Hello,

We sell toys for babies from six months and want a new push-along tumbler in the shape of a cow. A baby pushes it and it rolls away, nodding. Left lying on its side, face or back, on a hard floor, it gets up again by itself. It has six sound keys and a light on its belly, and it also plays when shaken. We expect to sell 200,000 a year. It is a cheap toy, so every piece has to earn its place.

It must fit our gift box: at most 165 mm high, 95 mm wide and 80 mm long. A baby will lift it, so keep it under 300 g, with somewhere to grab that is no more than 22 mm across. The keys should need no more than 2 N.

It lives indoors, is chewed, and is wiped with a damp cloth. It has to pass EN 71 for this age. In particular, nothing may come off at a 90 N pull, and it must survive drops of 0.85 m onto a hard floor with nothing coming loose. Allow also for a baby leaning on the head with 100 N and an adult's thumb pressing the light with 50 N. Batteries must be a kind any supermarket sells, and only a tool may open their compartment.

The maker is an ordinary toy factory with moulding, blow moulding, printing, painting, welding and assembly lines. Around it are the usual suppliers of castings, pressings, turned parts, wire, rubber, textiles, packaging and electronics.

Please send us a design we can tool up.

Kind regards

**Design reasoning**

**Getting up again**

The hard demand is that the toy gets up by itself. Four wheels within 80 mm of length would carry a tall cow, but once tipped it stays down. A weighted egg gets up but wobbles on the spot when pushed. I take two large wheels on one axle and hang the body on it as a pendulum. A push then makes it roll and nod, with no motor.

The wheels are 70 mm in diameter. The head sits on a neck 57 mm above the axle, so it needs a real counterweight below. The room under the axle takes a block 30 mm wide, reaching about 31 mm down. In steel, eight plates of 12.5 g, two shorter ones of 11.2 g and two rivets make 126 g, centred 21 mm under the axle. Cast zinc in the same room would be about 18 g lighter and lose some 380 g mm of moment.

I estimate 20 g for the head at 81 mm above the axle, 26 g for electrics, keys and cells at 7 mm, and 41 g for the shells at 1 mm. The balance is 126 × 21.1 − 20 × 81 − 26 × 7 − 41 × 1, or about 820 g mm. That puts the swinging body's centre just under 4 mm below the axle and gives 8 mN m of righting torque at 90 degrees. The head meets the floor at about 97 degrees, where the torque is almost the same, so the toy gets up from face and back.

Lying on its side is worse. Flat wheels would leave it there, so each wheel is a dome: a crown of 44 mm radius running into a shoulder of 16 mm. The whole toy's centre of mass is 3.3 mm off the axle, and the crown's centre lies 2.1 mm beyond the middle plane. The body also slides down by the 0.4 mm of play at the lower hub, which makes that 2.5 mm between the two centres. The righting lever is smallest where crown meets shoulder, 44 degrees up: 3.3 cos 44° − 2.5 sin 44° = 0.6 mm. It is positive all the way, but small.

**Holding 126 g in a fall**

Stopped in 3 mm after 0.85 m, the ballast pushes with 0.126 × 9.81 × 0.85 / 0.003 = 350 N. I design for 400 N.

With only a front and a rear shell, the ballast would lie across their seam and pry it open. So the belly gets a third shell, a bowl, with the stack in its cradles. The plates come from one coil, so their errors add: ten at 3 ± 0.1 mm make 29 to 31 mm. The cradles are 31.4 mm wide, and the two middle plates reach into a groove in the bowl's keel, which centres the stack. A steel lid clamps it from above. The bowl's screw bosses end 0.3 mm below the stack's top, so the screws always pull on steel.

Four upright eyes tie the bowl in. Two are screwed to the front shell. The other two are screwed to the rear shell, with M2.5 screws in tapped tabs of the lid. Backward is the worst direction for the front eyes, so a haunch of 5 mm radius leads their pull into the flank.

In a sideways blow the middle plates push on one wall of the keel's groove, over 27 mm of length and 0.85 mm above its root: 400 × 0.85 = 340 N mm. A wall of 1.1 mm, like the other ribs, would see 62 MPa, and ABS yields near 40. So the groove's walls are 2 mm thick, which makes it 340 / 18 = 19 MPa. The extra lies under the plates and takes no room from the steel, but it may leave a faint sink mark under the belly.

**Axle and wheels**

The axle is 3 mm steel wire in 3.2 mm bores, half in each shell. A baby leaning with 100 N puts 50 N on each wheel, at its rim. The hub grips the axle only from 7.8 mm further out, and there the axle bends most: 50 × 7.8 = 390 N mm on a section modulus of 2.65 mm³, or 147 MPa, which steel wire carries, as even a soft one yields only above about 180. The bearing sees 50 / (3 × 2.2) = 7.6 MPa, far below the 40 of ABS.

The wheels are pressed on a diamond knurl, 3.2 mm over its crests, in a 2.96 mm bore. The axle's end stands on the bore's floor, so the knurl needn't stop the hub alone when a blow from the side drives it inward. The hubs leave 0.4 mm of play a side. A disc welded into each dome shuts in three rattle beads.

**Keys, light and sound**

The six keys stand in a ring round the light. Six separate switches and springs would mean a dozen small pieces. One silicone mat does both jobs, with a carbon pill in each dome that bridges pads on the board. I estimate 1.6 N a key. Two legs under each key stop it on the board after 1.1 mm, so a thumb can't crush the mat. A coding rib lets each key into its own window only.

The light is an opal PC cap over LEDs. A 50 N thumb on it bends the board between its screws: 50 × 27.4 / 4 = 343 N mm, about 44 MPa, which FR4 carries easily, since it breaks only above 300.

A spring vibration switch on the back of the board starts a tune when the toy is shaken.

For power I first try AAA cells. One is 44.5 mm long and needs about 49 mm with its contacts. Even if the body took all the width left in the box, it would be 46.5 mm inside. Standing upright, the cells would take the speaker's place. So I use three LR44 cells in a row, 4.5 V behind about 15 ohm. The usual 30 mA leaves 4 V, and peaks of 80 mA leave 3.3 V. Button cells are dangerous if swallowed, so the door has a tongue at one end and a captive M2 screw in a brass insert at the other.

A 27 mm speaker sits ahead of the cells and partly above them, behind 19 holes of 1.6 mm. Four thin leads run from one plug to speaker and cells. They are 80 mm long from plug to fork, so that the rear shell can lie beside the body while the plug goes in. Two forks and a gutter keep them off the axle.

**A head that stays on**

The head's two shells close round a flange on the neck, and a 12 mm square below it stops the head turning. A 90 N pull bears on about 70 mm², or 1.3 MPa. Muzzle, nose and mane are separate mouldings for their colours, because paint on pieces that stand out so far would be chewed. Each is trapped or screwed from inside.

**Making and assembling**

At 200,000 a year our own plastic pieces are injection moulded, in ABS except for the cap, with shell walls of 1.6 mm. Plates, lid and contacts are stamped from strip.

Keypad and board go into the front shell, then the loaded bowl, the axle, the plug and the rear shell. The head closes round the neck, and the wheels are pressed on after it. For service, only the cell door opens without dismantling. The rear shell can slide out between the wheels, but half the neck's flange belongs to it and is held inside the head, so the head comes off first.

**Check against the brief**

- Size: met, at 148.5 × 84 × 70 mm.
- Mass: my budget is 218 g, but the sum of the pieces is nearer 250 g. Met on either figure, to be weighed.
- Grip: met; the neck is 18.4 mm wide at its narrowest.
- Getting up: met by calculation from face and back. From the side it is to be tested, because the 0.6 mm lever there depends on estimated masses and shrinks with thin strip. Before release it has to be summed with weighed pieces and plates of 2.9 mm.
- Six keys, a light and tunes on shaking: all provided for; how readily the shake switch responds is to be tested.
- Keys under 2 N: estimated 1.6 N, to be tested.
- 90 N pull: in a straight pull the neck's flange sees 1.3 MPa, the mane's foot 45 × 0.7 / 5.9 = 5 MPa and the nose's flange 90 × 0.7 / 4.2 = 15 MPa, all well under the yield of ABS. Slanting pulls, the muzzle's screws, the discs' welds, the wheels' grip on the knurl, the keys and the cell door are to be tested.
- 100 N on the head: not yet shown as a whole. Straight down, the neck's wall of about 84 mm² sees 1.2 MPa and the axle and bearings hold as above. The bending of the wheel domes under the load has to be worked out, and they and a slanting push are to be tested.
- 50 N on the light: met by the sum above.
- Drop of 0.85 m: missed as drawn, and the weakest point. The keel stands a sideways blow by the sum above, but I expect the haunches to yield a little in a backward one. They need more section, so that 400 N leaves them clear of yield, because a torn bowl could let steel and screws out to a baby. How much they need, and whether it fits between steel and flank, has to be worked out. If this takes room from the steel, the 0.6 mm lever has to be summed again. The model still lacks the extra section in the haunches. Once they have it, the first mouldings must be dropped before the tools are released.
- Batteries: met; LR44, behind a screwed door. Tired cells sag to between 2 and 2.5 V at the loudest peaks, so the sound chip has to be chosen to work there, and how the toy then plays is to be tested.
- Damp cloth and chewing: to be tested, also on the prints. The joints are stepped but not sealed, and the speaker holes are open. If wet reaches the board or the cells, they need seals.
- EN 71 as a whole: to be tested.
- Volume: the processes suit 200,000 a year.
- Cost: not costed. The three-part body and separate face pieces add tools.

design.py (build123d, millimetres) builds the pieces and their assembly, and ends with product, the parts list, where each made piece names the folder of its shop programs. Its other words: bodies: what moves as one, the first standing still; joins: how the copies of a body hold; joints: a tree, each at 0 in the pose drawn; flexible: thin and springy; rattles: tumbles in a closed room; stops: copies that meet at the end of a range; rolls: how it runs on the floor; rocks: how it rocks; cables: drawn only; order: each copy with the way it comes from, and how far; show: about six seconds of the product at work; set: formed after fitting; along: threaded on before the wire is fixed; bends: pressed aside as the other moves; yearly: how many are made in a year; spec: the ratings, loads, sizes and flows of such a product; turn: leaves its place by turning; tolerances: datums, sizes and fits that matter, by piece. Part 1 of 2:

FILE: design.py
"""A push-along baby toy that hangs on its wheel axle as a pendulum, with six sound keys and a light.

Its eyes, emblem, key icons and wheel marks are pad prints, and are left off.
"""

import math
from bisect import bisect
from functools import cache

from build123d import *


WALL, RIB = 1.6, 1.1
DRAFT, LONG_DRAFT, PILOT_DRAFT = 1, 0.6, 0.8  # degrees: bosses and ribs; flanks, rails and screw wells; screw holes
LIP_STEP, LIP_DEEP, LIP_PLAY = 0.75, 0.8, 0.1  # step joint of the shells
REVEAL = 0.25  # the seam line between two shells
LEAD_IN = 0.3  # chamfer on lips, spigots, pegs and seats

# Wheels: z from the inner rim outward
WHEEL_R, WHEEL_X = 35, 20.3
RIM_R, RIM_ANGLE, SHOULDER_R, SHOULDER_ANGLE = 1.5, 15, 16, 46  # a dome's section is three arcs: rim, shoulder and crown
SHOULDER = Vector(WHEEL_R - RIM_R, RIM_R) - Vector(SHOULDER_R - RIM_R, 0).rotate(Axis.Z, RIM_ANGLE)  # its centre
CROWN_R = SHOULDER_R + SHOULDER.X / math.cos(math.radians(SHOULDER_ANGLE))  # round enough to roll the toy up from its side
APEX = SHOULDER.Y - SHOULDER.X * math.tan(math.radians(SHOULDER_ANGLE)) + CROWN_R
DISC_R, DISC_T, DISC_SEAT, DISC_LEDGE, LEDGE_ANGLE = 33, 1.2, 2, 1.2, 32  # the inner disc
RIDGE_R, RIDGE_H, RIDGE_TIP = 32.3, 0.35, 0.06  # the energy director of the disc's ultrasonic weld, a ridge of 90 degrees
HUB_D, HUB_BORE, HUB_GRIP, HUB_RIB_R = 6.2, 2.96, 19.8, 5.5  # the axle's whole end stops on the bore's floor
HUB_MOUTH, HUB_MOUTH_L = 3.25, 9  # a drafted counterbore that passes the knurl and guides it to the straight seat
BEAD_D, BEAD_R, BEAD_STEP = 5, 28.9, 11  # rattle beads
AXLE_D, AXLE_CHAMFER, KNURL = 3, 0.3, 8  # a diamond knurl at each end, 3.2 over its crests, bites into the hub
AXLE_L = 2 * (WHEEL_X + HUB_GRIP)
BEARING_D, COLLAR_D, END_PLAY = 3.2, 6.4, 0.4  # greased plain bearings
COLLAR_X = WHEEL_X - END_PLAY  # the rear shell slides out between the wheels

# Body: origin in the middle of the axle
BELLY_R, BELLY_A, FLANK, FLANK_EDGE = 33.5, 53, 19.3, 0.7  # a barrel: its radius, the half axis of its crown, its half width, its edge
NECK_TOP = 57
NECK = ((24, 37, 23.7), (27.5, 30.3, 20.5), (30, 23.6, 18.3), (32.7, 16.9, 16.1), (36.2, 13.5, 13.4), (40, 11.5, 11.5), (45, 10.1, 10.1), (51, 9.3, 9.3), (NECK_TOP + 1, 9.2, 9.2))  # z, half width, half depth
BELLY = tuple((z, BELLY_A * math.sqrt(1 - (z / BELLY_R) ** 2), math.sqrt(BELLY_R**2 - z**2)) for z in range(-24, 21, 4))
BODY = tuple((z, a, b, b) for z, a, b in BELLY + NECK)
SEAM_Z, SEAM_R = -15, 23  # the bowl's seam, and its dip round the keys
SPIGOT, SPIGOT_R, FLANGE_D, FLANGE_T, HEAD_FLOOR, NECK_PLAY = 12, 3, 17.6, 2.2, 2, 0.1  # square neck spigot in the head
VENT_D, VENT_Z = 1.3, 34.2  # the small opening in the chest, which vents the room behind the speaker
BOWL_LIP = 1  # the bowl's lips stop in a rebate in each flank

# Screws for plastics and their bosses
SHELL_SCREW, SHELL_PILOT, SHELL_HOLE, BOSS_D = 2.6, 2.1, 2.9, 5.2
SMALL_SCREW, SMALL_PILOT, SMALL_HOLE, SMALL_BOSS_D = 2.2, 1.75, 2.4, 4.5
SHELL_SCREW_L, SMALL_SCREW_L, WEIGHT_SCREW_L = 8, 6.5, 10
WELL_D, WELL_WALL, WELL_FLOOR = 5.3, 1, 1.5
SPIGOT_DEEP, SPIGOT_PLAY, WEB_W = 1, 0.1, 4.4  # a boss enters its well or pad as a dowel; webs join bosses and wells to the next wall
NECK_SCREWS = ((0, -2.2, 38.4), (0, 0, 50))  # x, y where boss and well meet, z
NECK_PILOTS, FRONT_PILOT, BOARD_PILOT, HEAD_PILOT, MUZZLE_PILOT, BOWL_PILOTS = (8, 7.6), 7.4, 6.4, 8.4, 6.6, (13.5, 10.6)  # depths, down to the wall

# Ballast: a riveted stack of steel blanks, clamped in the bowl's cradles; the bowl is screwed to both shells by four eyes
PLATE_T, PLATES, SHORT_PLATES, PLATE_CORNER = 3, 10, 2, 1.5  # the short plates in the middle leave room for the front boss, and reach down into the bowl's keel
WEIGHT_W, WEIGHT_R, SHORT_R, WEIGHT_TOP = PLATES * PLATE_T, 30.3, 31.5, -13.3
WEIGHT_FRONT, SHORT_FRONT, WEIGHT_BACK = -19.3, -12, 16.9  # the toy stands plumb
RIVET_D, RIVET_HOLE, RIVET_HEAD_D, RIVET_HEAD_H, RIVET_YS, RIVET_Z = 3, 3.1, 5.25, 1.8, (-5.5, 7), -20.5
END_GAP, CLAMP_GAP = 0.2, 0.3  # the bosses end under the stack's top, so that their screws always clamp it
PLATE_TOL = 0.1  # plus or minus, as the strip is ordered; all plates of a stack come from one coil
SIDE_GAP = PLATES * PLATE_TOL / 2 + END_GAP  # the cradles take the thickest stack, and the keel centres it
POCKET_FRONT, POCKET_BACK, POCKET_TOP, BULKHEAD_T = WEIGHT_FRONT - END_GAP, WEIGHT_BACK + END_GAP, WEIGHT_TOP - CLAMP_GAP, 1.2
KEEL_T = 2  # each wall of the keel's groove, which stops the stack in a fall on the side
CRADLE_YS, CLAMP_YS = (-15, 0.5, 12.5), (-15, POCKET_BACK + BOSS_D / 2 + END_GAP)
EYE_T, EYE_R, EYE_DRAFT, REAR_EYE_X = 2.4, 3, 0.5, 8.1  # a driver reaches the front eyes past the rear ones
CHEEK_OFFSET, CHEEK_DEEP = 1.9, 3.6  # two ribs ahead of each front eye, either side of the shell's gusset
HAUNCH_R, HAUNCH_L = 5, 10  # a rounded haunch leads the pull on each front eye into the flank
BOWL_SCREW, BOWL_SCREW_L, NUT_COLLAR = 2.5, 6, 1  # M2.5, through the rear eyes into collars drawn in the retainer's tabs
RETAINER_T, RETAINER_BEND, RETAINER_CORNER, RETAINER_EDGE, TAB_ROOT_Y, TAB_RELIEF = 1, 0.8, 0.6, 2.8, 14, 1.5

# Keypad: origin on the plane of the axle, z toward the front, y up
PAD_Z = 4
SURROUND_R, SURROUND_PLAY, SURROUND_SINK, SURROUND_EDGE = 15.5, 0.15, 1.4, 0.4
KEY_IN, KEY_OUT, KEY_GAP, KEY_CORNER, KEY_RISE, KEY_EDGE = 7.9, 14, 2.4, 1.1, 0.4, 0.6
KEY_PLAY, KEY_WALL, KEY_STROKE, KEY_PRELOAD = 0.2, 1.1, 1.1, 0.25  # the pill lands after 0.75 of the stroke
KEY_SEAT, KEY_FLANGE_T, KEY_FLANGE = 23.5, 1, 0.8
LEG_D, LEG_R, LEG_ANGLE, LEG_HOLE = 1.5, 13.2, 23.5, 2  # two legs under each key's outer corners stop on the board
CODE_W, CODE_OUT, CODE_H = 0.8, 0.6, 2  # a rib that lets each key into its own window only
CODES = {0: (1, 9), 60: (1, 10.3), 120: (1, 11.6), 180: (-1, 9), 240: (-1, 10.3), 300: (-1, 11.6)}  # a key's angle: the rib's side, and its place along that side
KEYS = {"Animal key": 0, "Song key": 60, "Shake key": 120, "Power key": 180, "Tune key": 240, "Count key": 300}
CAP_R, CAP_FLANGE_R, CAP_RISE, CAP_EDGE, CAP_PLAY = 6.5, 7.2, 0.3, 0.9, 0.1
LUG_R, LUG_W, LUG_Z, LUG_T, TOP_LUG_W = 17, 16, 23.4, 1.2, 8  # the surround's lugs behind the belly; only the narrow one goes between the upper seat's fences
PEG_D, PEG_HOLE, PEG_R, PEG_ANGLES = 1.4, 1.6, 15.1, (30, 270)  # pegs that take mat and board one way only
BOARD_W, BOARD_H, BOARD_T, BOARD_CORNER, BOARD_FRONT = 34, 34, 1.2, 3, 19.5
BOARD_BACK = BOARD_FRONT - BOARD_T
BOARD_SCREW_X, BOARD_SCREW_Y = 13.7, 12.4
MAT_R, MAT_HOLE_R, MAT_T, MAT_SQUEEZE = 15.6, 4, 0.9, 0.1
DOME_PITCH_R, KEY_DOME_R, PLUNGER_R, WEB_T, WEB_TOP = 10.5, 3.4, 2, 0.5, 2.8  # about 1.6 N in 40 Shore A
AIRWAY_W, AIRWAY_H = 1, 0.3  # lets the air out of each dome and back in
PILL_D, PILL_T, PILL_GAP = 3, 0.5, 1
SOCKET_AT, SOCKET_SIZE, PLUG_SIZE, PLUG_PITCH, PLUG_SEAT, PLUG_GRIP = (0, 11.5), (6, 2.9, 4.3), (4.6, 1.9, 5), 1, 1.3, 0.05  # JST SH, four poles
SHAKER_AT, SHAKER_D, SHAKER_L, SHAKER_LEAD, SHAKER_PITCH, SHAKER_WIRE = (-2, -9.5), 5, 11, 3, 2.4, 0.5  # SW-18015P, lying on the board

# Cell box, door and speaker in the back
CELL_D, CELL_H, CELLS = 11.6, 5.4, 3  # IEC LR44
CONTACT_T, CONTACT_W, CONTACT_CORNER, DIMPLE_D, DIMPLE_H = 0.3, 7, 1, 3, 0.5
TAIL_W, TAIL_L, TAIL_HOLE, TAIL_R, TAIL_ANGLE, SLOT_PLAY = 2.6, 3, 1, 0.3, 60, 0.2
SPRING_D, SPRING_WIRE, SPRING_COILS, SPRING_FREE, SPRING_L = 5, 0.4, 3, 6.6, 3.4  # 2.9 N on the longest cells, 1.8 N on the shortest
BOX_L, BOX_W, BOX_WALL = CELLS * CELL_H + SPRING_L + DIMPLE_H + 2 * CONTACT_T, 12.1, 1.2
CELL_X, CELL_Y, CELL_Z = (SPRING_L - DIMPLE_H) / 2, 24.5, 3  # middle of the stack
BOX_FLOOR = CELL_Y - CELL_D / 2
RIBBON_W, RIBBON_T, RIBBON_GLUED = 10, 0.1, 4  # glued to the trough's lower wall; it runs under the cells and lifts them out
DOOR_L, DOOR_W, DOOR_CORNER, DOOR_TAB_D, DOOR_WELL, DOOR_SEAT, DOOR_PLAY = 22.9, 14.4, 1.5, 7.6, 4.5, 29.2, 0.15
DOOR_TOP = CELL_Z + DOOR_W / 2
DOOR_SCREW, DOOR_SCREW_Z, DOOR_SCREW_SEAT, DOOR_SCREW_L, DOOR_THREAD_L = 2, -8.4, 30.4, 6, 2.4
TONGUE_W, TONGUE_L, TONGUE_T = 8, 2.2, 1.2
INSERT_D, INSERT_L, INSERT_SEAT = 3, 3, DOOR_SEAT - DOOR_THREAD_L  # the screw leaves the insert before its thread reaches the door
SPEAKER_D, SPEAKER_H, SPEAKER_RIM, MAGNET_D, SPEAKER_Y, SPEAKER_Z = 27, 5, 2, 13, 12.5, 17
SPEAKER_PLAY, SPEAKER_LEDGE, SPEAKER_TAG = 0.15, 0.7, 9
GRILLE_Z, GRILLE_HOLE, GRILLE_STEP = 21, 1.6, 3.1
FORK_X, FORK_Y, FORK_PRONG, FORK_DEEP = 14.5, 7, 1.3, 4  # forks on the flanks that keep the leads off the axle
GUARD_R, GUARD_T, GUARD_W, GUARD_Y = 13.95, 1, 18, -3  # the speaker's ring runs on as a gutter between the leads and the axle

# Head: origin on top of the neck
HEAD = ((0, 10, 9.6, 9.6), (2, 15, 13.4, 13), (5, 19.4, 17.8, 16.8), (9, 22.4, 22, 20.2), (14, 23.6, 24.7, 22.4), (18, 23.3, 24.6, 23.2), (22.5, 22.1, 22.1, 23.1),
        (27, 20.7, 19.9, 22.7), (31, 19.9, 19.2, 22.3), (35, 19.1, 18.8, 21.5), (39, 17.7, 17.8, 20), (43, 15.4, 15.9, 17.3), (47, 11.9, 12.5, 13.1), (50, 7.3, 7.5, 7.7), (51.6, 1.8, 1.8, 1.8))  # z, half width, depth in front, depth behind
HEAD_SCREWS = ((0, -1.5, 9.5), (0, -8, 36))
EAR_X, EAR_Z, EAR_STRETCH, EAR_TILT, EAR_BLEND = 19.6, 42.7, 1.45, 4, 1.5
EAR_FRONT = ((7.2, 0), (7.1, -1.1), (6.9, -2.2), (6.5, -3.2), (5.8, -3.8), (5, -3.6), (4.3, -2.9), (3.5, -2.3), (2.6, -1.8), (1.7, -1.5), (0.8, -1.4))  # half height, y: over the rim into the dish
EAR_BACK = ((7.2, REVEAL), (7.1, 1), (6.8, 1.7), (6.3, 2.2), (5.5, 2.5), (4.6, 2.6))
LOCK_L, LOCK_R, LOCK_PIVOT = 6, 4.5, 31.5  # the forelock: five sunken spheroids, fanned about a point in the head
LOCKS = ((0, 27, 20.5), (17.5, 25, 20.45), (-17.5, 25, 20.45), (33, 22, 20.1), (-33, 22, 20.1))  # angles to the side and forward, radius of the crest
MUZZLE_Y, MUZZLE_Z, MUZZLE_R = -42, 6, 31  # the arc, seen from the side, along which the muzzle meets the face
MUZZLE_WALL = 1.2  # of the face behind the muzzle
MUZZLE_SCREW_X, MUZZLE_SCREW_Z, MUZZLE_BOSS_Y, MUZZLE_PAD, MUZZLE_PAD_D = 11, 14, -13, 2, 6.6
NOSE_Z, NOSE_W, NOSE_FLAT, NOSE_H, NOSE_PROUD = 16.3, 9.4, 7, 5, 0.4
NOSE_SEAT, NOSE_FLANGE, NOSE_FLANGE_T, NOSE_POST_D, NOSE_POST_Y = -22, 1, 1, 6, -11.3
TUFTS = (  # each section: x and z of its left and right edge, half thickness
    ((-11.4, 47.6, -3.4, 49.4, 2), (-9.6, 50.8, -3.2, 51.2, 1.9), (-7.4, 53, -3.2, 52.6, 1.5), (-5.5, 54.3, -3.4, 53.7, 1), (-4.5, 54.6, -3.9, 54.4, 0.4)),
    ((-5.6, 49.4, 3, 49.4, 2.2), (-3.7, 52.9, 4.3, 51.8, 2.1), (-0.3, 55.4, 5.5, 53.2, 1.7), (3, 56.4, 6.1, 54.7, 1.2), (4.8, 56.4, 5.7, 55.9, 0.4)),
    ((2, 49, 11.2, 46.6, 2), (3.6, 51.3, 10.7, 49.6, 1.9), (5.8, 53, 10.6, 51.3, 1.6), (8.3, 53.7, 10.6, 52.6, 1), (9.6, 53.7, 10.2, 53.4, 0.4)))
MANE_W, MANE_WEB, MANE_FOOT, MANE_FOOT_T, MANE_BASE, MANE_PLAY = 18, 2, 4.6, 1.4, 46.3, 0.1

FRONT, REAR = -1, 1
UP, DOWN, AHEAD, BEHIND = (0, 0, 1), (0, 0, -1), (0, -1, 0), (0, 1, 0)
FAR = 60  # beyond every wall


# Sculpted skins

@cache
def contour(rows, column, inset):
    """Points (size, z) close together on the curve through one column of the rows, moved inward by inset."""
    curve = Edge.make_spline([(row[column], row[0]) for row in rows])
    spots = [(curve @ (k / 300), curve % (k / 300)) for k in range(301)]
    return [(p.X - inset * t.Y, p.Y + inset * t.X) for p, t in spots]


def size_at(points, z):
    k = min(max(bisect([p[1] for p in points], z), 1), len(points) - 1)
    (a, za), (b, zb) = points[k - 1], points[k]
    return a + (b - a) * (z - za) / (zb - za)


@cache
def levels(rows, inset, count=30):
    """The rows at even steps along the seam, moved inward by inset."""
    curves = [contour(rows, column, inset) for column in (1, 2, 3)]
    low, high = max(rows[0][0] + inset, *(c[0][1] for c in curves)), min(rows[-1][0] - inset, *(c[-1][1] for c in curves))
    heights = [z for _, z in curves[0] if low < z < high]
    heights = [low, *(heights[round(k * (len(heights) - 1) / count)] for k in range(1, count)), high]
    return [(z, *(size_at(c, z) for c in curves)) for z in heights]


def half_oval(z, half, depth, side, y):
    turns = [k * math.pi / 12 for k in range(13)]
    reach = side * depth - y
    points = [(half * math.cos(t), y + reach * math.sin(t), z) for t in turns]
    return Edge.make_spline(points, [(0, reach, 0), (0, -reach, 0)], parameters=turns, scale=False)


@cache
def skin(rows, inset, side, y=0.0):
    """The front or rear half of a sculpted solid, from the plane at y."""
    sections = []
    for z, half, front, rear in levels(rows, inset):
        arc = half_oval(z, half, front if side == FRONT else rear, side, y)
        sections.append(Wire([arc, Edge.make_line(arc @ 1, arc @ 0)]))
    return Solid.make_loft(sections)


def across(y):
    """The sketch plane at y: x to the right, z up, looking toward the front."""
    return Plane.XZ.offset(-y)


def seam_outline(rows, inset):
    """The skin's outline in the seam."""
    right = [(half, z) for z, half, _, _ in levels(rows, inset)]
    left = [(-half, z) for half, z in right]
    with BuildSketch() as outline:
        with BuildLine():
            Spline(right)
            Line(right[-1], left[-1])
            Spline(left)
            Line(left[0], right[0])
        make_face()
    return outline.sketch


@cache
def flanks(half):
    """A slab of that half width, drafted both ways from the seam."""
    lean = FAR * math.tan(math.radians(LONG_DRAFT))
    with BuildPart() as slab:
        with BuildSketch():
            Polygon((half, 0), (half - lean, FAR), (lean - half, FAR), (-half, 0), (lean - half, -FAR), (half - lean, -FAR), align=None)
        extrude(amount=2 * FAR, both=True)
    return slab.part


@cache
def gable(z, fall):
    """All that lies under a roof with its ridge in the seam at z; fall is its draft, and negative where it rises."""
    eaves = z - FAR * math.tan(math.radians(fall))
    with BuildPart() as under:
        with BuildSketch(Plane.YZ):
            Polygon((0, z), (-FAR, eaves), (-FAR, -FAR), (FAR, -FAR), (FAR, eaves), align=None)
        extrude(amount=FAR, both=True)
    return under.part


@cache
def body_half(inset, side, y=0.0):
    with BuildPart() as half:
        add(skin(BODY, inset, side, y))
        add(flanks(FLANK - inset), mode=Mode.INTERSECT)
        add(gable(NECK_TOP - inset, DRAFT), mode=Mode.INTERSECT)
        if not inset:
            fillet([edge for edge in half.edges().filter_by(GeomType.BSPLINE) if abs(edge.center().X) > FLANK - 1 and edge.length > BELLY_R], FLANK_EDGE)
    return half.part


@cache
def head_half(inset, side, y=0.0):
    return skin(HEAD, inset, side, y) - gable(inset * HEAD_FLOOR / WALL + NECK_PLAY, -DRAFT)


@cache
def barrel(inset):
    """The belly as a solid of revolution about the axle."""
    with BuildPart() as belly:
        with BuildSketch(Plane.XZ):
            Ellipse(BELLY_A - inset, BELLY_R - inset)
            Rectangle(2 * WHEEL_X, FAR, align=(Align.CENTER, Align.MIN), mode=Mode.INTERSECT)
        revolve(axis=Axis.X)
    return belly.part


def pad_barrel(inset):
    """The belly, as the keypad's pieces see it."""
    return Pos(0, -PAD_Z, 0) * Rot(90, 0, 0) * barrel(inset)


def peg(x, z, tip, root, d, draft=DRAFT):
    """A drafted round along y, d across at its tip."""
    long = abs(root - tip)
    return Solid.make_cone(d / 2, d / 2 + long * math.tan(math.radians(draft)), long, Plane((x, tip, z), z_dir=(0, root - tip, 0)))


def pilot(mouth, way, d, deep):
    """The drafted hole in a screw boss, d across half way down, with its lead-in."""
    plane, lean = Plane(mouth, z_dir=way), deep / 2 * math.tan(math.radians(PILOT_DRAFT))
    return Solid.make_cone(d / 2 + lean, d / 2 - lean, deep, plane) + Solid.make_cone(d / 2 + 0.35, d / 2, 0.35, plane)


def boss(x, y, z, d):
    """A screw boss that looks to the rear, with a lead-in round its tip."""
    return peg(x, z, y - LEAD_IN, -FAR, d) + peg(x, z, y, y - LEAD_IN, d - 2 * LEAD_IN, 45)


def past_seam():
    """Where the wells of a rear shell reach into the front one."""
    return Solid.make_box(2 * FAR, FAR + 1, 2 * FAR, Plane((-FAR, -FAR, -FAR)))


def well(x, y, z, socket=SPIGOT_DEEP):
    """Tube and bore of a screw that is driven from behind; the tube's socket takes the tip of the boss."""
    tube = peg(x, z, y - socket, FAR, WELL_D + 2 * WELL_WALL - 0.1, LONG_DRAFT)
    bore = peg(x, z, y + WELL_FLOOR, FAR, WELL_D, LONG_DRAFT) + peg(x, z, y - 1, y + 2, SHELL_HOLE)
    return tube, bore + peg(x, z, y, y - 2 * socket, BOSS_D + 2 * SPIGOT_PLAY) if socket else bore


def lip(outline):
    """A rear shell's lip, with a lead-in along its outer edge."""
    with BuildPart() as ridge:
        with BuildSketch(across(-LIP_DEEP)):
            add(outline)
        extrude(amount=-LIP_DEEP - REVEAL)
        chamfer(ridge.edges().group_by(Axis.Y)[0], LEAD_IN)
    return ridge.part


# Body

EYE_Z = PAD_Z - BOARD_SCREW_Y
FRONT_EYE_Y, REAR_EYE_Y = POCKET_FRONT - EYE_T, POCKET_BACK + EYE_T  # their outer faces, which bear on the shells
FRONT_SCREWS = tuple((way * BOARD_SCREW_X, -BOARD_BACK, EYE_Z) for way in (1, -1))
REAR_SCREWS = tuple((way * REAR_EYE_X, REAR_EYE_Y, EYE_Z) for way in (1, -1))
BOARD_SCREWS = tuple((way * BOARD_SCREW_X, -BOARD_BACK, PAD_Z + BOARD_SCREW_Y) for way in (1, -1))
FLANGE_Z = NECK_TOP + HEAD_FLOOR + 2 * NECK_PLAY


def body_lip(inset):
    """The outline of the step joint, which stops short of the bearings and the bowl."""
    foot = SEAM_Z + BOWL_LIP + 1 + inset - LIP_STEP
    with BuildSketch() as outline:
        add(seam_outline(BODY, inset))
        with Locations((0, foot)):
            Rectangle(2 * (FLANK - inset), NECK_TOP - WALL - 1 - foot - (inset - LIP_STEP), align=(Align.CENTER, Align.MIN), mode=Mode.INTERSECT)
        Rectangle(FAR, COLLAR_D + 2 * inset, mode=Mode.SUBTRACT)
    return outline.sketch


@cache
def body_fittings(side):
    """Neck spigot, flange and bearing collars: half of each is on either shell."""
    with BuildPart() as fittings:
        with BuildSketch(Plane.XZ):  # chamfered underneath, where the head's floor comes in
            Polygon((0, FLANGE_Z - 1), (FLANGE_D / 2 - 1 - 2 * LEAD_IN, FLANGE_Z - 1), (FLANGE_D / 2, FLANGE_Z + 2 * LEAD_IN), (FLANGE_D / 2, 2 * FAR), (0, 2 * FAR), align=None)
        revolve(axis=Axis.Z)
        add(gable(FLANGE_Z + FLANGE_T, DRAFT), mode=Mode.INTERSECT)
        add(gable(FLANGE_Z, -DRAFT), mode=Mode.SUBTRACT)
        with BuildSketch(Plane.XY.offset(NECK_TOP - 1)):
            RectangleRounded(SPIGOT, SPIGOT, SPIGOT_R)
        extrude(amount=FLANGE_Z - NECK_TOP + 1.5)
        with BuildSketch(Plane.YZ.offset(FLANK - 1), Plane.YZ.offset(-COLLAR_X)):
            Circle(COLLAR_D / 2)
        extrude(amount=COLLAR_X - FLANK + 1)
        split(bisect_by=Plane.XZ, keep=Keep.TOP if side == FRONT else Keep.BOTTOM)
    return fittings.part


def body_room(side, y):
    """The hollow of a body shell, with the neck's bore."""
    with BuildPart() as room:
        with BuildSketch(Plane.XY.offset(NECK_TOP - 2 * WALL)):
            Circle(SPIGOT / 2 - WALL)
        extrude(amount=10)
        add(gable(FLANGE_Z + FLANGE_T - WALL, DRAFT), mode=Mode.INTERSECT)
        add(body_half(WALL, side, y))
    return room.part


def under_seam(play=0.0):
    """All that lies under the bowl's seam, which dips round the keys in front."""
    return gable(SEAM_Z - play, LONG_DRAFT) - peg(0, PAD_Z, -BOARD_FRONT, -FAR - 1, 2 * (SEAM_R + play))


def bowl_rebates():
    """The steps in the flanks' lower edges that take the bowl's lips."""
    with BuildPart() as rebates:
        with Locations((0, FRONT_EYE_Y - LEAD_IN, SEAM_Z)):
            Box(FAR, REAR_EYE_Y - FRONT_EYE_Y + 2 * LEAD_IN, 4 * BOWL_LIP, align=(Align.CENTER, Align.MIN, Align.CENTER))
        add(gable(SEAM_Z + BOWL_LIP, LONG_DRAFT), mode=Mode.INTERSECT)
        add(flanks(FLANK - LIP_STEP), mode=Mode.INTERSECT)
        add(flanks(FLANK - WALL - 1), mode=Mode.SUBTRACT)
    return rebates.part


def make_front_shell():
    with BuildPart() as fences:
        with BuildSketch(across(LUG_T - LUG_Z)):
            with Locations((0, PAD_Z)):
                Circle(LUG_R)
                Circle(SURROUND_R + 2 * SURROUND_PLAY, mode=Mode.SUBTRACT)
                Rectangle(LUG_W, FAR, align=(Align.CENTER, Align.MIN), mode=Mode.INTERSECT)
                Rectangle(TOP_LUG_W + 2 * SURROUND_PLAY, FAR, mode=Mode.SUBTRACT)
        extrude(amount=LUG_T)
        chamfer(fences.edges().group_by(Axis.Y)[-1].filter_by(Axis.Z).sort_by(lambda edge: abs(edge.center().X))[:2], LEAD_IN)
    with BuildPart() as room:
        add(body_room(FRONT, 1.0))
        for x, y, z in NECK_SCREWS:
            add(boss(x, y, z, BOSS_D), mode=Mode.SUBTRACT)
        for x, _, z in BOARD_SCREWS:
            add(peg(x, z, -BOARD_FRONT, -FAR, SMALL_BOSS_D), mode=Mode.SUBTRACT)
            with BuildSketch(across(-BOARD_FRONT - 0.5)):  # tie to the flank
                with Locations((math.copysign(FLANK - 2, x), z)):
                    Rectangle(6, RIB)
            extrude(amount=15, taper=-DRAFT, mode=Mode.SUBTRACT)
        for x, _, z in FRONT_SCREWS:  # bosses of the bowl's front eyes, webbed to the flank, each on a gusset that the eye bears on
            add(peg(x, z, FRONT_EYE_Y, -FAR, BOSS_D), mode=Mode.SUBTRACT)
            with BuildSketch(across(FRONT_EYE_Y)):
                with Locations((x + math.copysign(BOSS_D / 2, x), z)):
                    Rectangle(BOSS_D, WEB_W)
                with Locations((x, z)):
                    Rectangle(RIB, z - SEAM_Z + 1, align=(Align.CENTER, Align.MAX))
            extrude(amount=12, taper=-DRAFT, mode=Mode.SUBTRACT)
        with BuildSketch(across(-LUG_Z)):  # seats of the surround
            with Locations((0, PAD_Z)):
                Circle(LUG_R)
                Rectangle(LUG_W, FAR, mode=Mode.INTERSECT)
        extrude(amount=12, taper=-DRAFT, mode=Mode.SUBTRACT)
    with BuildPart() as shell:
        add(body_half(0, FRONT))
        add(body_fittings(FRONT))
        add(room.part, mode=Mode.SUBTRACT)
        add(under_seam(), mode=Mode.SUBTRACT)
        add(bowl_rebates(), mode=Mode.SUBTRACT)
        with BuildSketch(across(-LIP_DEEP)):
            add(body_lip(LIP_STEP))
            with Locations(*((x, z) for x, _, z in NECK_SCREWS)):
                Circle(BOSS_D / 2 + 0.5, mode=Mode.SUBTRACT)
        extrude(amount=-2 * LIP_DEEP, mode=Mode.SUBTRACT)
        add(peg(0, PAD_Z, -BELLY_R - 1, -LUG_Z + 1, 2 * (SURROUND_R + SURROUND_PLAY - 0.1)), mode=Mode.SUBTRACT)
        add(fences.part)
        add(peg(0, VENT_Z, -BELLY_R / 2, -BELLY_R / 4, VENT_D), mode=Mode.SUBTRACT)
        Cylinder(BEARING_D / 2, FAR, rotation=(0, 90, 0), mode=Mode.SUBTRACT)
        for at, deep in zip(NECK_SCREWS, NECK_PILOTS):
            add(pilot(at, AHEAD, SHELL_PILOT, deep), mode=Mode.SUBTRACT)
        for x, _, z in FRONT_SCREWS:
            add(pilot((x, FRONT_EYE_Y, z), AHEAD, SHELL_PILOT, FRONT_PILOT), mode=Mode.SUBTRACT)
        for x, _, z in BOARD_SCREWS:
            add(pilot((x, -BOARD_FRONT, z), AHEAD, SMALL_PILOT, BOARD_PILOT), mode=Mode.SUBTRACT)
    return shell.part


def door_outline(grow):
    with BuildSketch() as outline:
        with Locations((0, CELL_Z)):
            RectangleRounded(DOOR_L + 2 * grow, DOOR_W + 2 * grow, DOOR_CORNER + grow)
        with Locations((0, DOOR_SCREW_Z)):
            Circle(DOOR_TAB_D / 2 + grow)
            Rectangle(DOOR_TAB_D + 2 * grow, CELL_Z - DOOR_SCREW_Z, align=(Align.CENTER, Align.MIN))
    return outline.sketch


def grille():
    """Centres of the speaker holes: one, six and twelve."""
    return [(ring * GRILLE_STEP * math.cos(k * math.pi / (3 * ring)), GRILLE_Z + ring * GRILLE_STEP * math.sin(k * math.pi / (3 * ring))) for ring in (1, 2) for k in range(6 * ring)] + [(0, GRILLE_Z)]


def make_rear_shell():
    wells = [*(well(*at) for at in NECK_SCREWS), *(well(*at, socket=0) for at in REAR_SCREWS)]
    with BuildPart() as gutter:
        with BuildSketch(across(GUARD_Y)):
            with Locations((0, SPEAKER_Z)):
                Rectangle(GUARD_W, 2 * GUARD_R, align=(Align.CENTER, Align.MAX))
        extrude(amount=GUARD_Y - BOX_FLOOR + BOX_WALL / 2, taper=-LONG_DRAFT)
        add(peg(0, SPEAKER_Z, GUARD_Y - 1, FAR, 2 * (GUARD_R + GUARD_T), LONG_DRAFT), mode=Mode.INTERSECT)
        add(peg(0, SPEAKER_Z, GUARD_Y - 1, FAR, 2 * GUARD_R, -LONG_DRAFT), mode=Mode.SUBTRACT)
    with BuildPart() as inside:
        add(peg(0, SPEAKER_Z, SPEAKER_Y - SPEAKER_RIM, FAR, SPEAKER_D + 2 * (SPEAKER_PLAY + 1)))
        add(peg(0, SPEAKER_Z, SPEAKER_Y, 0, SPEAKER_D + 2 * SPEAKER_PLAY), mode=Mode.SUBTRACT)
        add(peg(0, SPEAKER_Z, 0, FAR, SPEAKER_D - 2 * SPEAKER_LEDGE + 0.2, draft=-DRAFT), mode=Mode.SUBTRACT)
        add(peg(0, SPEAKER_Z, SPEAKER_Y - SPEAKER_RIM + 2 * LEAD_IN, SPEAKER_Y - SPEAKER_RIM - 1, SPEAKER_D + 2 * SPEAKER_PLAY - LEAD_IN, 45), mode=Mode.SUBTRACT)
        add(gutter.part)
        with BuildSketch(across(BOX_FLOOR - BOX_WALL)):  # cell box
            with Locations((0, CELL_Z)):
                RectangleRounded(BOX_L + 2 * BOX_WALL, BOX_W + 2 * BOX_WALL, DOOR_CORNER)
        extrude(amount=-20, taper=-DRAFT)
        with BuildSketch(across(DOOR_SEAT - BOX_WALL)):  # frame of the door
            add(door_outline(BOX_WALL))
        extrude(amount=-10)
        with BuildSketch(across(DOOR_SEAT)):  # pad over the door's tongue
            with Locations((0, DOOR_TOP + TONGUE_L / 2)):
                Rectangle(TONGUE_W + 3, TONGUE_L + 2)
        extrude(amount=-10)
        add(peg(0, DOOR_SCREW_Z, INSERT_SEAT - INSERT_L, FAR, 2 * INSERT_D))
        for way in (1, -1):  # lead forks: a rib from the speaker's ring to the flank, and a prong on it
            for y, wide, deep in ((FORK_Y, FLANK - 1 - FORK_X, 25), (FORK_Y - FORK_DEEP, FORK_PRONG, FORK_DEEP + 0.5)):
                with BuildSketch(across(y)):
                    with Locations((way * (FORK_X + wide / 2), SPEAKER_Z)):
                        Rectangle(wide, RIB)
                extrude(amount=-deep, taper=-LONG_DRAFT)
        with BuildSketch(across(REAR_EYE_Y)):  # webs from the lower wells to the cell box, and gussets that the bowl's rear eyes bear on
            with Locations(*((x, z) for x, _, z in REAR_SCREWS)):
                Rectangle(WEB_W, CELL_Z - BOX_W / 2 - EYE_Z, align=(Align.CENTER, Align.MIN))
                Rectangle(RIB, EYE_Z - SEAM_Z + 1, align=(Align.CENTER, Align.MAX))
        extrude(amount=-12, taper=-DRAFT)
        add([tube for tube, _ in wells])
    with BuildPart() as shell:
        add(body_half(0, REAR, REVEAL))
        add(body_fittings(REAR))
        add(lip(body_lip(LIP_STEP + LIP_PLAY)))
        add(body_room(REAR, -WALL) - inside.part, mode=Mode.SUBTRACT)
        add(inside.part & past_seam() & flanks(FLANK - WALL / 2))
        add(under_seam(), mode=Mode.SUBTRACT)
        add(bowl_rebates(), mode=Mode.SUBTRACT)
        Cylinder(BEARING_D / 2, FAR, rotation=(0, 90, 0), mode=Mode.SUBTRACT)
        add([bore for _, bore in wells], mode=Mode.SUBTRACT)
        with BuildSketch(across(BOX_FLOOR)):  # trough for three LR44 cells
            with Locations((0, CELL_Z)):
                RectangleRounded(BOX_L, BOX_W, 0.5)
        extrude(amount=-20, taper=-DRAFT, mode=Mode.SUBTRACT)
        with Locations((CELL_X, BOX_FLOOR, CELL_Z)):  # bed of the ribbon
            Box(RIBBON_W + 1, 2 * RIBBON_T, BOX_W, mode=Mode.SUBTRACT)
        with BuildSketch(across(DOOR_SEAT)):
            add(door_outline(DOOR_PLAY))
        extrude(amount=-10, taper=-DRAFT, mode=Mode.SUBTRACT)
        with Locations((0, DOOR_SEAT - 2 * TONGUE_T, DOOR_TOP + DOOR_PLAY)):  # way of the tongue: in front of the wall, then under it
            Box(TONGUE_W + 0.6, 4, 3, align=(Align.CENTER, Align.MIN, Align.MAX), mode=Mode.SUBTRACT)
        with Locations((0, DOOR_SEAT, DOOR_TOP + DOOR_PLAY)):
            Box(TONGUE_W + 0.6, 4, TONGUE_L + 0.3, align=(Align.CENTER, Align.MAX, Align.MIN), mode=Mode.SUBTRACT)
        with BuildSketch(across(INSERT_SEAT)):  # seat of the M2 heat-set insert, whose shoulder takes the screw's pull
            with Locations((0, DOOR_SCREW_Z)):
                Circle(INSERT_D / 2)
        extrude(amount=INSERT_L, mode=Mode.SUBTRACT)
        add(peg(0, DOOR_SCREW_Z, INSERT_SEAT - INSERT_L + LEAD_IN, INSERT_SEAT - INSERT_L, INSERT_D, 45), mode=Mode.SUBTRACT)
        add(peg(0, DOOR_SCREW_Z, INSERT_SEAT - 1, DOOR_SEAT + 1, 2.3), mode=Mode.SUBTRACT)
        with BuildSketch(across(BOX_FLOOR + 0.1)):  # slots of the contacts
            with Locations(*((way * (BOX_L - CONTACT_T - SLOT_PLAY) / 2, CELL_Z) for way in (1, -1))):
                Rectangle(CONTACT_T + SLOT_PLAY, TAIL_W + 2 * SLOT_PLAY)
        extrude(amount=2 * BOX_WALL, mode=Mode.SUBTRACT)
        with BuildSketch(across(SPEAKER_Y + 2)):
            with Locations(*grille()):
                Circle(GRILLE_HOLE / 2)
        extrude(amount=-20, mode=Mode.SUBTRACT)
    return shell.part


def eye(x, y):
    """An upright lug of the bowl, drafted both ways, with a lead-in along its top; y is its middle."""
    top, foot = EYE_Z + EYE_R, -BELLY_R
    lean = lambda z: (EYE_Z - EYE_R - z) * math.tan(math.radians(EYE_DRAFT))
    side = [(EYE_T / 2 + lean(foot), foot), (EYE_T / 2 + lean(top - 2 * LEAD_IN), top - 2 * LEAD_IN), (EYE_T / 2 - LEAD_IN, top)]
    with BuildPart() as lug:
        with BuildSketch(Plane.YZ):
            Polygon(*((y + half, z) for half, z in side), *((y - half, z) for half, z in side[::-1]), align=None)
        extrude(amount=FAR, both=True)
        with BuildSketch(Plane.XZ):  # its corners are cut back from the keypad and the cell box, and its foot flares
            half = [(EYE_R + 1.3, foot), (EYE_R + 1, POCKET_TOP - 1), (EYE_R + 0.1, EYE_Z - EYE_R), (EYE_R, EYE_Z + 0.5), (EYE_R - 2.5, top + 0.5)]
            Polygon(*((x + w, z) for w, z in half), *((x - w, z) for w, z in half[::-1]), align=None)
        extrude(amount=FAR, both=True, mode=Mode.INTERSECT)
        add(Solid.make_cylinder(SHELL_HOLE / 2, 2 * EYE_T, Plane((x, y - EYE_T, EYE_Z), z_dir=BEHIND)), mode=Mode.SUBTRACT)
    return lug.part


def make_bowl():
    def tub(inset):
        with BuildPart() as solid:
            with BuildSketch(Plane.XY.offset(SEAM_Z + 2)):
                Rectangle(2 * (FLANK - inset - 0.2), 2 * BELLY_R)
            extrude(amount=-23, taper=DRAFT)
            add(barrel(inset), mode=Mode.INTERSECT)
            if not inset:
                fillet([edge for edge in solid.edges() if edge.length > 2 * BELLY_R], FLANK_EDGE)
        return solid.part

    rib_top, side, groove = SEAM_Z - 1, WEIGHT_W / 2 + SIDE_GAP, SHORT_PLATES * PLATE_T / 2 + END_GAP
    haunch_top = PAD_Z - BOARD_H / 2 + 1
    with BuildPart() as lips:
        with BuildSketch(Plane.XY.offset(rib_top)):
            half = [(FLANK - LIP_STEP - LIP_PLAY - abs(y) * math.tan(math.radians(LONG_DRAFT)), y) for y in (FRONT_EYE_Y, 0, REAR_EYE_Y)]
            Polygon(*half, *((-x, y) for x, y in half[::-1]), align=None)
        extrude(amount=SEAM_Z + BOWL_LIP / 3 - rib_top)
        extrude(lips.faces().sort_by(Axis.Z)[-1], amount=BOWL_LIP, taper=25)  # lead-in
        add(gable(SEAM_Z + BOWL_LIP, LONG_DRAFT), mode=Mode.INTERSECT)
        add(tub(WALL), mode=Mode.SUBTRACT)
    with BuildPart() as room:  # of the weight, with a lead-in at each side
        with BuildSketch(Plane.XZ):
            half = [(side, -BELLY_R), (side + 0.2, rib_top - 1), (side + 1.2, rib_top + 1)]
            Polygon(*half, *((-x, z) for x, z in half[::-1]), align=None)
        extrude(amount=FAR, both=True)
        Cylinder(WEIGHT_R, FAR, rotation=(0, 90, 0), mode=Mode.INTERSECT)
    with BuildPart() as haunches:  # beside the weight; they start under the board's corners and run out before the rivets
        with BuildSketch(Plane.XY.offset(haunch_top)):
            root, end = POCKET_FRONT - EYE_T / 2, POCKET_FRONT + HAUNCH_L
            Polygon((side + END_GAP, root), (FLANK, root), (FLANK, end), (FLANK - WALL, end), (side + END_GAP, CRADLE_YS[0]), align=None)
            mirror(about=Plane.YZ)
        extrude(amount=-20, taper=-EYE_DRAFT)
        with BuildSketch(Plane.YZ):
            with Locations((POCKET_FRONT - 0.05, haunch_top - HAUNCH_R)):
                RectangleRounded(FAR, FAR, HAUNCH_R, align=(Align.MIN, Align.MIN))
        extrude(amount=FAR, both=True, mode=Mode.SUBTRACT)
    with BuildPart() as inside:
        with BuildSketch(Plane.XY.offset(rib_top)):  # cradles and keel
            with Locations(*((0, y) for y in CRADLE_YS)):
                Rectangle(2 * FLANK, RIB)
            with Locations((0, SHORT_FRONT + 1)):
                Rectangle(2 * (groove + KEEL_T), POCKET_BACK - SHORT_FRONT - 1 + BULKHEAD_T / 2, align=(Align.CENTER, Align.MIN))
        extrude(amount=-20, taper=-EYE_DRAFT)
        add(room.part, mode=Mode.SUBTRACT)
        with BuildSketch(Plane.XZ):  # the keel's groove takes the short plates, and with them a fall on the side
            half = [(groove, -BELLY_R), (groove, -WEIGHT_R - LEAD_IN), (groove + 2 * LEAD_IN, LEAD_IN - WEIGHT_R)]
            Polygon(*half, *((-x, z) for x, z in half[::-1]), align=None)
        revolve(axis=Axis.X, mode=Mode.SUBTRACT)
        with BuildSketch(Plane.XY.offset(rib_top)):  # buttresses of the rear eyes
            with Locations(*((x, y + 4) for x, y, _ in REAR_SCREWS)):
                Rectangle(RIB, 10)
        extrude(amount=-20, taper=-EYE_DRAFT)
        with BuildSketch(Plane.XY.offset(EYE_Z - EYE_R)):  # cheeks of the front eyes, up to the shell's bosses
            with Locations(*((x + way * CHEEK_OFFSET, FRONT_EYE_Y - CHEEK_DEEP) for x, _, _ in FRONT_SCREWS for way in (1, -1))):
                Rectangle(RIB, CHEEK_DEEP + EYE_T / 2, align=(Align.CENTER, Align.MIN))
        extrude(amount=-20, taper=-EYE_DRAFT)
        add(haunches.part)
        with BuildSketch(Plane.XY.offset(POCKET_TOP)):  # bulkheads, bosses of the clamp, and the front boss's tie
            for y in (POCKET_FRONT - BULKHEAD_T / 2 - 0.1, POCKET_BACK + BULKHEAD_T / 2 + 0.1):
                with Locations((0, y)):
                    Rectangle(2 * FLANK, BULKHEAD_T)
            with Locations(*((0, y) for y in CLAMP_YS)):
                Circle(BOSS_D / 2)
            with Locations((0, CLAMP_YS[0])):
                Rectangle(RIB, CLAMP_YS[0] - POCKET_FRONT + BULKHEAD_T / 2, align=(Align.CENTER, Align.MAX))
        extrude(amount=-20, taper=-EYE_DRAFT)
        add([eye(x, POCKET_FRONT - EYE_T / 2) for x, _, _ in FRONT_SCREWS])
        add([eye(x, POCKET_BACK + EYE_T / 2) for x, _, _ in REAR_SCREWS])
        add(barrel(WALL / 2), mode=Mode.INTERSECT)
        with BuildSketch(Plane.XZ):  # above the lips, all keeps inside the shells' flanks
            half = [(FLANK - WALL + 0.3, -BELLY_R), (FLANK - WALL + 0.3, SEAM_Z + BOWL_LIP / 2), (FLANK - WALL - 0.4, SEAM_Z + BOWL_LIP / 2), (FLANK - WALL - 0.5, 0)]
            Polygon(*half, *((-x, z) for x, z in half[::-1]), align=None)
        extrude(amount=FAR, both=True, mode=Mode.INTERSECT)
    with BuildPart() as bowl:
        add(tub(0))
        add(tub(WALL), mode=Mode.SUBTRACT)
        add(under_seam(REVEAL), mode=Mode.INTERSECT)
        add(lips.part)
        add(inside.part)
        for y, deep in zip(CLAMP_YS, BOWL_PILOTS):
            add(pilot((0, y, POCKET_TOP), DOWN, SHELL_PILOT, deep), mode=Mode.SUBTRACT)
    return bowl.part


def plate(front, r):
    """A blank of the stack, a segment about the axle: x toward the rear, y up."""
    with BuildPart() as blank:
        with BuildSketch() as outline:
            Circle(r)
            with Locations((front, WEIGHT_TOP)):
                Rectangle(WEIGHT_BACK - front, FAR, align=(Align.MIN, Align.MAX), mode=Mode.INTERSECT)
            fillet(outline.vertices(), PLATE_CORNER)
            with Locations(*((y, RIVET_Z) for y in RIVET_YS)):
                Circle(RIVET_HOLE / 2, mode=Mode.SUBTRACT)
        extrude(amount=PLATE_T)
    return blank.part


def make_weight():
    return plate(WEIGHT_FRONT, WEIGHT_R)


def make_short_weight():
    return plate(SHORT_FRONT, SHORT_R)


def make_retainer():
    """A lid on the weight, whose two upturned tabs are the nuts of the rear screws. z = 0 on the weight."""
    knee_y, tab_top, bend_r = POCKET_BACK - RETAINER_T - RETAINER_BEND, EYE_Z + EYE_R - WEIGHT_TOP, RETAINER_BEND + RETAINER_T / 2
    with BuildPart() as tab:
        with BuildSketch(Plane.YZ):
            with BuildLine():
                root = Line((TAB_ROOT_Y, RETAINER_T / 2), (knee_y, RETAINER_T / 2))
                knee = JernArc(root @ 1, root % 1, bend_r, 90)
                Line(knee @ 1, ((knee @ 1).X, tab_top))
            trace(line_width=RETAINER_T)
        extrude(amount=EYE_R, both=True)
        fillet(tab.edges().filter_by(Axis.Y).group_by(Axis.Z)[-1], RETAINER_CORNER)
        for d, mode in ((BOWL_SCREW + RETAINER_T, Mode.ADD), (BOWL_SCREW, Mode.SUBTRACT)):  # a collar, tapped M2.5
            with BuildSketch(across(POCKET_BACK)):
                with Locations((0, EYE_Z - WEIGHT_TOP)):
                    Circle(d / 2)
            extrude(amount=RETAINER_T + NUT_COLLAR, mode=mode)
    with BuildPart() as retainer:
        with BuildSketch() as flat:
            half = retainer_outline()
            Polygon(*half, *((-x, y) for x, y in half[::-1]), align=None)
            fillet([v for v in flat.vertices() if v.Y != TAB_ROOT_Y or abs(v.X) > REAR_EYE_X + EYE_R], RETAINER_CORNER)
            with Locations(*((0, y) for y in CLAMP_YS)):
                Circle(SHELL_HOLE / 2, mode=Mode.SUBTRACT)
        extrude(amount=RETAINER_T)
        with GridLocations(2 * REAR_EYE_X, 0, 2, 1):
            add(tab.part)
    return retainer.part


def retainer_outline():
    """Half the flat part, from the front to the rear; the tail passes between the tabs."""
    front, rear, wide, tail = CLAMP_YS[0] - RETAINER_EDGE, CLAMP_YS[1] + RETAINER_EDGE, WEIGHT_W / 2, REAR_EYE_X - EYE_R - TAB_RELIEF
    return [(wide, front), (wide, TAB_ROOT_Y), (tail, TAB_ROOT_Y), (tail, rear)]


def make_door(hole=DOOR_SCREW):
    with BuildPart() as hollow:
        with BuildSketch(across(DOOR_SEAT)):
            with Locations((0, CELL_Z)):
                RectangleRounded(BOX_L, BOX_W, 0.5)
            with Locations((0, DOOR_SCREW_Z + DOOR_WELL / 2 + RIB)):
                Rectangle(DOOR_TAB_D - 2 * RIB, 4, align=(Align.CENTER, Align.MIN))
        extrude(amount=-5, taper=DRAFT)
        add(barrel(WALL), mode=Mode.INTERSECT)
        with BuildSketch(across(CELL_Y + CELL_D / 2 + 0.3)):  # rib that keeps the cells down
            with Locations((CELL_X, CELL_Z)):
                Rectangle(CELLS * CELL_H - 1, RIB)
        extrude(amount=-3, taper=-DRAFT, mode=Mode.SUBTRACT)
    with BuildPart() as door:
        with BuildSketch(across(DOOR_SEAT)):
            add(door_outline(0))
        extrude(amount=-5, taper=DRAFT)
        add(barrel(0), mode=Mode.INTERSECT)
        add(hollow.part, mode=Mode.SUBTRACT)
        with Locations((0, DOOR_SEAT, CELL_Z + BOX_W / 2)):
            Box(TONGUE_W, TONGUE_T, (DOOR_W - BOX_W) / 2 + TONGUE_L, align=(Align.CENTER, Align.MAX, Align.MIN))
        add(peg(0, DOOR_SCREW_Z, DOOR_SCREW_SEAT, FAR, DOOR_WELL), mode=Mode.SUBTRACT)
        with BuildSketch(across(DOOR_SEAT)):  # tapped M2: the screw's waist turns freely in it and can't drop out
            with Locations((0, DOOR_SCREW_Z)):
                Circle(hole / 2)
        extrude(amount=-3, mode=Mode.SUBTRACT)
    return door.part


def make_contact(bent=True):
    """x along the strip from its shoulder, z toward the cells. The tail is bent over under the box after fitting."""
    middle, bend_r = CELL_D / 2, TAIL_R + CONTACT_T / 2
    with BuildPart() as contact:
        with BuildSketch(Plane.XZ):
            with BuildLine():
                stem = Line((0, CONTACT_T / 2), (-BOX_WALL, CONTACT_T / 2))
                knee = JernArc(stem @ 1, stem % 1, bend_r, TAIL_ANGLE) if bent else Line(stem @ 1, stem @ 1 + stem % 1 * bend_r * math.radians(TAIL_ANGLE))
                tail = Line(knee @ 1, knee @ 1 + knee % 1 * TAIL_L)
            trace(line_width=CONTACT_T)
        extrude(amount=TAIL_W / 2, both=True)
        eye = tail @ (1 - TAIL_W / 2 / TAIL_L)
        with Locations(Pos(eye.X, 0, eye.Y) * Rot(0, -TAIL_ANGLE if bent else 0, 0)):
            Cylinder(TAIL_HOLE / 2, 2 * CONTACT_T, mode=Mode.SUBTRACT)
        with BuildSketch() as plate:
            Rectangle(middle + CONTACT_W / 2, CONTACT_W, align=(Align.MIN, Align.CENTER))
            fillet(plate.vertices().group_by(Axis.X)[-1], CONTACT_CORNER)
        extrude(amount=CONTACT_T)
        for z, mode in ((CONTACT_T, Mode.ADD), (0, Mode.SUBTRACT)):  # dimple: meets the plus face, or centres the spring
            with Locations((middle, 0, z)):
                Cone(DIMPLE_D / 2 + DIMPLE_H, DIMPLE_D / 2, DIMPLE_H, align=(Align.CENTER, Align.CENTER, Align.MIN), mode=mode)
    return contact.part


def make_spring():
    with BuildPart() as spring:
        with BuildSketch():
            Circle(SPRING_D / 2)
            Circle(SPRING_D / 2 - SPRING_WIRE, mode=Mode.SUBTRACT)
        extrude(amount=SPRING_L)
    return spring.part


# Keypad

PEG_PLACES = [Rot(0, 0, angle) * Pos(PEG_R, 0) for angle in PEG_ANGLES]


def key_outline(grow, spread=0.0):
    """A key's wedge about +x; spread widens its two straight sides alone."""
    with BuildSketch() as wedge:
        apex = (KEY_GAP / 2 - grow - spread) / math.sin(math.radians(30))
        Polygon((apex, 0), (apex + 30, -30 * math.tan(math.radians(30))), (apex + 30, 30 * math.tan(math.radians(30))), align=None)
        Circle(KEY_OUT + grow, mode=Mode.INTERSECT)
        Circle(KEY_IN - grow, mode=Mode.SUBTRACT)
        fillet(wedge.vertices(), max(KEY_CORNER + grow - spread / 2, 0.3))
    return wedge.sketch


def key_prism(grow, z, angle):
    """The wedge, standing on z and drafted toward the front."""
    with BuildPart() as prism:
        for rise in (0, 12):
            with BuildSketch(Plane.XY.offset(z + rise)):
                add(key_outline(grow - rise * math.tan(math.radians(DRAFT))), rotation=angle)
        loft(ruled=True)
    return prism.part


def code_outline(angle, grow):
    """The coding rib of the key at that angle, or with grow its slot."""
    way, along = CODES[angle]
    with BuildSketch() as rib:
        with Locations(Rot(0, 0, angle + way * 30) * Pos(along, -way * KEY_GAP / 2)):
            Rectangle(CODE_W + 2 * grow, 2 * (CODE_OUT + grow))
    return rib.sketch


def leg_places(angle):
    return [Rot(0, 0, angle + way * LEG_ANGLE) * Pos(LEG_R, 0) for way in (1, -1)]

def make_key(angle):
    foot = KEY_SEAT - KEY_FLANGE_T
    with BuildPart() as hollow:
        add(key_prism(-KEY_WALL, foot, angle))
        add(pad_barrel(KEY_WALL + 0.2 - KEY_RISE), mode=Mode.INTERSECT)
        with BuildSketch(Plane.XY.offset(foot)):  # the web that presses the dome
            Rectangle(FAR, RIB, rotation=angle)
        extrude(amount=12, taper=-DRAFT, mode=Mode.SUBTRACT)
    with BuildPart() as key:
        add(key_prism(0, KEY_SEAT, angle))
        add(pad_barrel(-KEY_RISE), mode=Mode.INTERSECT)
        fillet(key.faces().sort_by(Axis.Z)[-1].edges(), KEY_EDGE)
        with BuildSketch(Plane.XY.offset(foot)):
            add(key_outline(0.05, KEY_FLANGE), rotation=angle)
        extrude(amount=KEY_FLANGE_T)
        with BuildSketch(Plane.XY.offset(KEY_SEAT)):
            add(code_outline(angle, 0))
        extrude(amount=CODE_H, taper=DRAFT)
        add(hollow.part, mode=Mode.SUBTRACT)
        with BuildSketch(Plane.XY.offset(foot)):
            with Locations(*leg_places(angle)):
                Circle(LEG_D / 2)
        extrude(amount=BOARD_FRONT + KEY_STROKE - foot, taper=DRAFT)
    return key.part


def make_surround():
    foot, bore = BOARD_FRONT + MAT_T - MAT_SQUEEZE, KEY_OUT + KEY_PLAY + 0.1
    with BuildPart() as dish:
        with BuildSketch(Plane.XY.offset(KEY_SEAT)):
            Circle(bore)
        extrude(amount=12, taper=-DRAFT)
        add(pad_barrel(SURROUND_SINK), mode=Mode.SUBTRACT)
    with BuildPart() as surround:
        with BuildSketch(Plane.XY.offset(LUG_Z)):
            Circle(SURROUND_R + 0.1)
        extrude(amount=12, taper=DRAFT)
        add(pad_barrel(0), mode=Mode.INTERSECT)
        add(dish.part, mode=Mode.SUBTRACT)
        fillet(surround.faces().filter_by(GeomType.REVOLUTION).sort_by(SortBy.AREA)[0].edges(), SURROUND_EDGE)
        with BuildSketch(Plane.XY.offset(LUG_Z)):  # skirt that presses the mat
            Circle(SURROUND_R + 0.1)
        extrude(amount=foot - LUG_Z, taper=DRAFT)
        with BuildSketch(Plane.XY.offset(LUG_Z)):
            Circle(LUG_R)
            Rectangle(LUG_W - 2, FAR, mode=Mode.INTERSECT)
            with GridLocations(LUG_W + TOP_LUG_W, 0, 2, 1):
                Rectangle(LUG_W, FAR, align=(Align.CENTER, Align.MIN), mode=Mode.SUBTRACT)
        extrude(amount=-LUG_T)
        with BuildSketch(Plane.XY.offset(KEY_SEAT)):
            Circle(bore)
        extrude(amount=-6, taper=-DRAFT, mode=Mode.SUBTRACT)
        add([key_prism(KEY_PLAY, KEY_SEAT, angle) for angle in KEYS.values()], mode=Mode.SUBTRACT)
        with BuildSketch(Plane.XY.offset(KEY_SEAT)):
            add([code_outline(angle, KEY_PLAY) for angle in KEYS.values()])
        extrude(amount=CODE_H + KEY_PLAY, taper=DRAFT, mode=Mode.SUBTRACT)
        with BuildSketch(Plane.XY.offset(KEY_SEAT)):
            Circle(CAP_R + CAP_PLAY)
        extrude(amount=12, taper=DRAFT, mode=Mode.SUBTRACT)
        with BuildSketch(Plane.XY.offset(LUG_Z - LUG_T / 2)):
            with Locations(*PEG_PLACES):
                Circle(PEG_D / 2)
        extrude(amount=BOARD_BACK - LUG_Z + LUG_T / 2, taper=DRAFT)
        chamfer(surround.edges().group_by(Axis.Z)[0], LEAD_IN)
    return surround.part


def make_cap():
    foot = BOARD_FRONT + MAT_T - MAT_SQUEEZE
    with BuildPart() as hollow:
        with BuildSketch(Plane.XY.offset(foot)):
            Circle(CAP_R - KEY_WALL)
        extrude(amount=15, taper=DRAFT)
        add(pad_barrel(KEY_WALL - CAP_RISE), mode=Mode.INTERSECT)
    with BuildPart() as cap:
        with BuildSketch(Plane.XY.offset(KEY_SEAT)):
            Circle(CAP_R)
        extrude(amount=12, taper=DRAFT)
        add(pad_barrel(-CAP_RISE), mode=Mode.INTERSECT)
        fillet(cap.faces().sort_by(Axis.Z)[-1].edges(), CAP_EDGE)
        with BuildSketch(Plane.XY.offset(KEY_SEAT)):  # flange and foot
            Circle(CAP_FLANGE_R)
        extrude(amount=-KEY_FLANGE_T)
        with BuildSketch(Plane.XY.offset(KEY_SEAT - KEY_FLANGE_T)):
            Circle(CAP_R)
        extrude(amount=foot - KEY_SEAT + KEY_FLANGE_T, taper=DRAFT)
        add(hollow.part, mode=Mode.SUBTRACT)
    return cap.part


def make_mat():
    top, under = KEY_SEAT - KEY_FLANGE_T - BOARD_FRONT + KEY_PRELOAD, PILL_GAP + PILL_T
    with BuildPart() as dome:
        with BuildSketch(Plane.XZ):
            Polygon((0, under), (PILL_D / 2 + 0.2, under), (PILL_D / 2 + 0.3, WEB_TOP - 0.5), (KEY_DOME_R - WEB_T, MAT_T - 0.2), (KEY_DOME_R - WEB_T, 0), (KEY_DOME_R, 0),
                    (KEY_DOME_R, MAT_T), (PLUNGER_R + 0.1, WEB_TOP), (PLUNGER_R, top), (0, top), align=None)
        revolve(axis=Axis.Z)
    with BuildPart() as mat:
        with BuildSketch():
            Circle(MAT_R)
            Circle(MAT_HOLE_R, mode=Mode.SUBTRACT)
            with PolarLocations(DOME_PITCH_R, len(KEYS)):
                Circle(KEY_DOME_R - 0.2, mode=Mode.SUBTRACT)
            with Locations(*(place * Pos(1.2, 0) for place in PEG_PLACES)):
                SlotCenterToCenter(2.4, PEG_HOLE, mode=Mode.SUBTRACT)
            with Locations(*(place for angle in KEYS.values() for place in leg_places(angle))):
                Circle(LEG_HOLE / 2, mode=Mode.SUBTRACT)
        extrude(amount=MAT_T)
        with PolarLocations(DOME_PITCH_R, len(KEYS)):
            add(dome.part)
        with BuildSketch():
            with PolarLocations(DOME_PITCH_R / 2, len(KEYS)):
                Rectangle(DOME_PITCH_R - KEY_DOME_R, AIRWAY_W)
        extrude(amount=AIRWAY_H, mode=Mode.SUBTRACT)
    return mat.part


def make_board():
    with BuildPart() as board:
        with BuildSketch():
            RectangleRounded(BOARD_W, BOARD_H, BOARD_CORNER)
            with Locations((BOARD_SCREW_X, BOARD_SCREW_Y), (-BOARD_SCREW_X, BOARD_SCREW_Y)):
                Circle(SMALL_HOLE / 2, mode=Mode.SUBTRACT)
            with Locations((BOARD_SCREW_X, -BOARD_SCREW_Y), (-BOARD_SCREW_X, -BOARD_SCREW_Y)):
                Circle(SHELL_HOLE / 2, mode=Mode.SUBTRACT)
            with Locations(*PEG_PLACES):
                Circle(PEG_HOLE / 2, mode=Mode.SUBTRACT)
        extrude(amount=BOARD_T)
    return board.part


# Head

def muzzle_side(grow):
    """The room in front of the muzzle's joint."""
    return Solid.make_cylinder(MUZZLE_R + grow, 2 * FAR, Plane((-FAR, MUZZLE_Y, MUZZLE_Z), x_dir=(0, -1, 0), z_dir=(1, 0, 0)))


def oval(middle, along, beside):
    """A closed oval from its middle and its two half axes."""
    turns = [k * math.pi / 8 for k in range(17)]
    return Wire([Edge.make_spline([middle + along * math.sin(t) + beside * math.cos(t) for t in turns[:-1]], periodic=True, parameters=turns)])


@cache
def eared_half(side):
    """Half the head, with the dished front or the domed back of both ears blended in."""
    sections, seam = (EAR_FRONT, 0) if side == FRONT else (EAR_BACK, REVEAL)
    ear = Solid.make_loft([oval(Vector(0, y, 0), Vector(0, 0, r), Vector(-EAR_STRETCH * r, 0, 0)) for r, y in sections])
    with BuildPart() as half:
        add(head_half(0, side, seam))
        add([Pos(way * EAR_X, 0, EAR_Z) * Rot(0, way * EAR_TILT + 90 - way * 90, 0) * ear for way in (1, -1)])
        fillet([edge for edge in half.edges(Select.NEW) if abs(edge.center().Y - seam) > 0.1], EAR_BLEND)
    return half.part


def head_lip(inset):
    """The outline of the step joint, which stops short of the neck and the mane."""
    with BuildSketch() as outline:
        add(seam_outline(HEAD, inset))
        with Locations((0, 0), (0, HEAD[-1][0])):
            Rectangle(MANE_W + 3 + 2 * inset, 16, mode=Mode.SUBTRACT)
    return outline.sketch


def head_openings():
    """The neck's square and the mane's slot."""
    with BuildPart() as openings:
        with BuildSketch():
            RectangleRounded(SPIGOT + 2 * NECK_PLAY, SPIGOT + 2 * NECK_PLAY, SPIGOT_R)
        extrude(amount=2 * WALL, both=True)
        with BuildSketch(Plane.XY.offset(HEAD[-1][0])):  # its ends flare toward the seam
            Rectangle(MANE_W + 2 * MANE_PLAY, MANE_WEB + 2 * MANE_PLAY)
            with GridLocations(MANE_W + 2 * MANE_PLAY, 0, 2, 1):
                RegularPolygon(LEAD_IN + REVEAL / 2, 4)
        extrude(amount=6, both=True)
    return openings.part
